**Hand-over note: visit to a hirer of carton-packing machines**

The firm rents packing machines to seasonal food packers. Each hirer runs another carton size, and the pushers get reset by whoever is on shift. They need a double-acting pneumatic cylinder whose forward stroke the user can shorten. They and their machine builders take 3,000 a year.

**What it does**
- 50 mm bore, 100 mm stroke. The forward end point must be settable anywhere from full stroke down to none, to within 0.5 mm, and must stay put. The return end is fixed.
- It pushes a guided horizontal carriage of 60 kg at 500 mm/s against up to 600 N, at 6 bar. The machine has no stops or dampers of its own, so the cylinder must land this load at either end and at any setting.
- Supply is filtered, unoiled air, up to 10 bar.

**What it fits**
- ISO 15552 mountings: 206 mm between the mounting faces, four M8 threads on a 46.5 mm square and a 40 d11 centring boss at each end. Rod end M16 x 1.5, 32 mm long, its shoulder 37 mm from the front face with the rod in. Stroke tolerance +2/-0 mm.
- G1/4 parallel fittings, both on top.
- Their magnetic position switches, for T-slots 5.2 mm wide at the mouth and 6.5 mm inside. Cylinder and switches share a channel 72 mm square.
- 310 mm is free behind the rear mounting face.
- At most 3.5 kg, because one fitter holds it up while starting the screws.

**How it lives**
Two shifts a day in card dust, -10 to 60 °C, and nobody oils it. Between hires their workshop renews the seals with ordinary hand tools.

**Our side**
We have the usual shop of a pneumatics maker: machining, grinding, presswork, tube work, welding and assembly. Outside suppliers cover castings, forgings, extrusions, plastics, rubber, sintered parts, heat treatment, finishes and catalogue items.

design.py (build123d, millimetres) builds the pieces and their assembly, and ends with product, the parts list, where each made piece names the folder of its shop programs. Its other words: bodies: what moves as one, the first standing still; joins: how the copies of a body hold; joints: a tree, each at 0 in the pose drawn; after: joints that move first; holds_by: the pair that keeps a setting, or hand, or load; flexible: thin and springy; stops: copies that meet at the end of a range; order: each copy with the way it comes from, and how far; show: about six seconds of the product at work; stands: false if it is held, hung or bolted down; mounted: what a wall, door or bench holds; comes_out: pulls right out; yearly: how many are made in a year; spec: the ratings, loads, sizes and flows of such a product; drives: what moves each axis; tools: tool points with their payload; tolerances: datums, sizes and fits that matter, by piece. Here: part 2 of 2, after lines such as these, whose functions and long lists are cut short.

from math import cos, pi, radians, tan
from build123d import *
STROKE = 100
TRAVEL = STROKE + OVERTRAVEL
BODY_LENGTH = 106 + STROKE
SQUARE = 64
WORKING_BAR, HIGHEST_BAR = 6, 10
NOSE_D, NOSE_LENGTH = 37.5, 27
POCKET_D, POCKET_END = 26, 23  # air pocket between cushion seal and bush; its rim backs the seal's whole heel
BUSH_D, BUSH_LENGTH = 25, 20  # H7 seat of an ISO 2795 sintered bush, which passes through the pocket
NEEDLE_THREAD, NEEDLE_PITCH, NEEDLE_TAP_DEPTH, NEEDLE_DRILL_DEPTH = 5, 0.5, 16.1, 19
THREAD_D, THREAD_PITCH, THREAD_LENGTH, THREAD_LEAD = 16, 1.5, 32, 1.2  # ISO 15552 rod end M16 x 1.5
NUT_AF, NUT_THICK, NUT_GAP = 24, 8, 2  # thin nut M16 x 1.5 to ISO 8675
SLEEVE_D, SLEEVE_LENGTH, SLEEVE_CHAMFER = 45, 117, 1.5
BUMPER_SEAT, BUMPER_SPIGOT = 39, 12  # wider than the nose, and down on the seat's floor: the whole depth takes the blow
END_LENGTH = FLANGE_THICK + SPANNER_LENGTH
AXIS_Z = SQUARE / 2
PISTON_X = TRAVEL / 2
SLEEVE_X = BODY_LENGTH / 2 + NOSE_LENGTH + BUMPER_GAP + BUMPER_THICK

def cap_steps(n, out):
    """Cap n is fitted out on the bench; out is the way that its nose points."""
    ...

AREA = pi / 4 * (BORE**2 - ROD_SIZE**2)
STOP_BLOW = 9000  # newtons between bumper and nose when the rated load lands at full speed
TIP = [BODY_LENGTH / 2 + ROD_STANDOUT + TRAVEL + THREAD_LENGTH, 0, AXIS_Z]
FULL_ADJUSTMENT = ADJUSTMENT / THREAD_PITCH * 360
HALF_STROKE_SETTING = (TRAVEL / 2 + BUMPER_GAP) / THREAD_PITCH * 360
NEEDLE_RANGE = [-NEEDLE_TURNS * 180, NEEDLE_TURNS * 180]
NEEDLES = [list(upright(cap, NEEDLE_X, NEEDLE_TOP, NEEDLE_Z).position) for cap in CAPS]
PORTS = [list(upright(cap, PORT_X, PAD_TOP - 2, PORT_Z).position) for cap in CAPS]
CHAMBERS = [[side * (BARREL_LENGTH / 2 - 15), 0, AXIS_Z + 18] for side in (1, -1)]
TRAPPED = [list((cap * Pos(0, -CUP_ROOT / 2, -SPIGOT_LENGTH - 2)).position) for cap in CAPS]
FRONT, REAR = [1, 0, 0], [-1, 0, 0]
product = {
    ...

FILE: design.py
    "joins": [
        *[[f"Rod bush-{n}", f"End cap-{n}", "press"] for n in (1, 2)],
        *[[f"Needle retainer-{n}", f"End cap-{n}", "glue"] for n in (1, 2)],  # screwed to 2 N m with medium thread locker, which a key undoes
        ["Bumper-1", "Stop sleeve-1", "snap"],
        ["Sleeve end-1", "Stop sleeve-1", "glue"],  # screwed home with high-strength thread locker
        ["Front rod-1", "Rear rod-1", "glue"],  # screwed to 28 N m with medium thread locker, which a spanner undoes
        *[[f"Cap screw-{n}", "Barrel-1", "glue"] for n in range(1, 9)],  # screwed to 6 N m with medium thread locker, which a key undoes
        ["Label-1", "Barrel-1", "glue"],
    ],
    "joints": [
        # The rod is also free to spin in its bushes, so the load brings its own guide
        {"name": "stroke", "type": "slide", "on": "housing", "moves": "rod", "at": [PISTON_X, 0, AXIS_Z], "axis": FRONT, "range": [-TRAVEL, 0]},
        # Shortens the advance from the full stroke down to none; with its lock nut taken off, the stop also screws off the rod's end
        {"name": "stroke setting", "type": "screw", "on": "rod", "moves": "stop", "at": [-SLEEVE_X - SLEEVE_LENGTH, 0, AXIS_Z], "axis": FRONT, "pitch": THREAD_PITCH,
         "range": [0, FULL_ADJUSTMENT], "after": {"stroke": -TRAVEL, "locking": -90}, "holds_by": ["Lock nut-1", "Sleeve end-1"]},
        {"name": "locking", "type": "screw", "on": "rod", "moves": "lock nut", "at": [-SLEEVE_X - SLEEVE_LENGTH - END_LENGTH, 0, AXIS_Z], "axis": FRONT, "pitch": THREAD_PITCH,
         "range": [-NUT_THICK / THREAD_PITCH * 360, FULL_ADJUSTMENT], "comes_out": True, "after": {"stroke": -TRAVEL, "stroke setting": FULL_ADJUSTMENT}, "holds_by": ["Lock nut-1", "Sleeve end-1"]},
        *[{"name": f"{side} cushion", "type": "screw", "on": "housing", "moves": f"{side} needle", "at": NEEDLES[n - 1], "axis": [0, 0, -1], "pitch": NEEDLE_PITCH,
           "range": NEEDLE_RANGE, "holds_by": [f"Needle O-ring-{n}", f"End cap-{n}"]} for n, side in ((1, "front"), (2, "rear"))],
    ],
    "stops": [
        {"joint": "stroke", "at": 0, "between": ["Piston buffer-1", "End cap-1"]},  # at any shorter setting the bumper lands on the rear nose first
        {"joint": "stroke", "at": -TRAVEL, "between": ["Piston buffer-2", "End cap-2"]},
        {"joint": "stroke setting", "at": FULL_ADJUSTMENT, "between": ["Bumper-1", "End cap-2"]},
        {"joint": "locking", "at": FULL_ADJUSTMENT, "between": ["Lock nut-1", "Sleeve end-1"]},
        *[{"joint": f"{side} cushion", "at": at, "between": [f"Cushion needle-{n}", f"{other}-{n}"]}
          for n, side in ((1, "front"), (2, "rear")) for at, other in zip(NEEDLE_RANGE, ("Needle retainer", "End cap"))],
    ],
    "drives": [{"joint": "stroke", "by": ["Barrel-1", "Piston-1"], "rated": round(AREA * WORKING_BAR / 10), "peak": round(AREA * HIGHEST_BAR / 10), "speed": 500, "brake": False}],
    "tools": [{"on": "Front rod-1", "at": TIP, "payload_kg": 60}],  # a guided load, 60 % of the thrust at 6 bar
    "order": [
        *cap_steps(1, 1), *cap_steps(2, -1),
        {"group": "piston", "steps": [
            {"put": ["Piston-1"]},
            {"put": ["Magnet ring-1"], "from": FRONT, "travel": 30},
            {"put": ["Guide band-1"], "from": FRONT, "travel": 30},
            {"put": ["Piston U-cup-1"], "from": FRONT, "travel": 20},
            {"put": ["Piston U-cup-2"], "from": REAR, "travel": 20},
            {"put": ["Piston O-ring-1"], "from": FRONT, "travel": 20}]},
        {"group": "rods", "steps": [
            {"put": ["Front rod-1"]},
            {"put": ["Cushion sleeve-1"], "from": REAR, "travel": 115},
            {"put": ["Piston buffer-1"], "from": REAR, "travel": 90},
            {"put": ["@piston"], "from": REAR, "travel": 90},
            {"put": ["Piston buffer-2"], "from": REAR, "travel": 65},
            {"put": ["Cushion sleeve-2"], "from": REAR, "travel": 65},
            {"put": ["Rear rod-1"], "from": REAR, "travel": 35}]},
        {"group": "stop", "steps": [
            {"put": ["Stop sleeve-1"]},
            {"put": ["Sleeve end-1"], "from": REAR, "travel": 20},
            {"put": ["Bumper-1"], "from": FRONT, "travel": 20}]},
        {"put": ["Barrel-1"]},
        {"put": ["@rods"], "from": FRONT, "travel": 360},
        {"put": ["@cap 1"], "from": FRONT, "travel": 215},
        {"put": [f"Cap screw-{n}" for n in (1, 2, 3, 4)], "from": FRONT, "travel": 55},
        {"put": ["@cap 2"], "from": REAR, "travel": 215},
        {"put": [f"Cap screw-{n}" for n in (5, 6, 7, 8)], "from": REAR, "travel": 55},
        {"put": ["@stop"], "from": REAR, "travel": 150},
        {"put": ["Lock nut-1"], "from": REAR, "travel": 15},
        {"put": ["Rod nut-1"], "from": FRONT, "travel": 40},
        {"put": ["Label-1"], "from": [0, 0, 1], "travel": 10},
    ],
    "show": [
        {"move": {"stroke": -TRAVEL}, "seconds": 0.7},
        {"move": {"stroke": 0}, "seconds": 0.7},
        {"move": {"stroke": -TRAVEL}, "seconds": 0.7},
        {"move": {"locking": -90, "front cushion": 360, "rear cushion": 360}, "seconds": 0.4},
        {"move": {"stroke setting": HALF_STROKE_SETTING}, "seconds": 1.3},
        {"move": {"locking": HALF_STROKE_SETTING}, "seconds": 0.9},
        {"move": {"stroke": -TRAVEL / 2}, "seconds": 0.5},
        {"move": {"stroke": -TRAVEL}, "seconds": 0.5},
        {"move": {"stroke": -TRAVEL / 2}, "seconds": 0.5},
    ],
    # Only its press keeps the r7 bush in: the seat is held to H7, as ISO 2795 asks
    "tolerances": {"End cap": {"features": [{"at": [0, 0, POCKET_END + BUSH_LENGTH / 2], "d": BUSH_D, "size": "H7"}]}},
    "stands": False,
    "mounted": ["End cap-1"],
    "spec": {
        "size": [TIP[0] + SLEEVE_X + SLEEVE_LENGTH + END_LENGTH + NUT_THICK, SQUARE, SQUARE],
        "grams": 2900,
        "mates": [["End cap-1", "G1/4"], ["End cap-2", "G1/4"], ["Front rod-1", "M16x1.5"], ["Cap screw-1", "M8"]],
        "loads": [{"in": "Barrel-1", "bar": HIGHEST_BAR}, {"on": "Front rod-1", "newtons": round(AREA * HIGHEST_BAR / 10), "way": REAR, "at": TIP},
                  {"on": "Stop sleeve-1", "newtons": STOP_BLOW, "way": REAR, "at": [-SLEEVE_X - BUMPER_SPIGOT, 0, AXIS_Z]},
                  {"on": "End cap-2", "newtons": STOP_BLOW, "way": FRONT, "at": [-BODY_LENGTH / 2 - NOSE_LENGTH, 0, AXIS_Z]}],
        "work": [{"drive": "stroke", "by": "fluid", "out": "stroke", "travel": STROKE, "newtons": 600, "rated": round(AREA * WORKING_BAR / 10)}],
        "flows": [
            *[{"of": "air", "bar": HIGHEST_BAR, "in": port, "out": chamber, "open": {"stroke": -TRAVEL / 2}, "bore": 5} for port, chamber in zip(PORTS, CHAMBERS)],
            # Near each end of the stroke the trapped air leaves only past that cap's needle
            *[{"of": "air", "bar": HIGHEST_BAR, "in": room, "out": port, "open": {"stroke": at, needle: NEEDLE_RANGE[0]}, "shut": {"stroke": at, needle: NEEDLE_RANGE[1]}}
              for room, port, needle, at in zip(TRAPPED, PORTS, ("front cushion", "rear cushion"), (-5, 5 - TRAVEL))],
        ],
    },
}
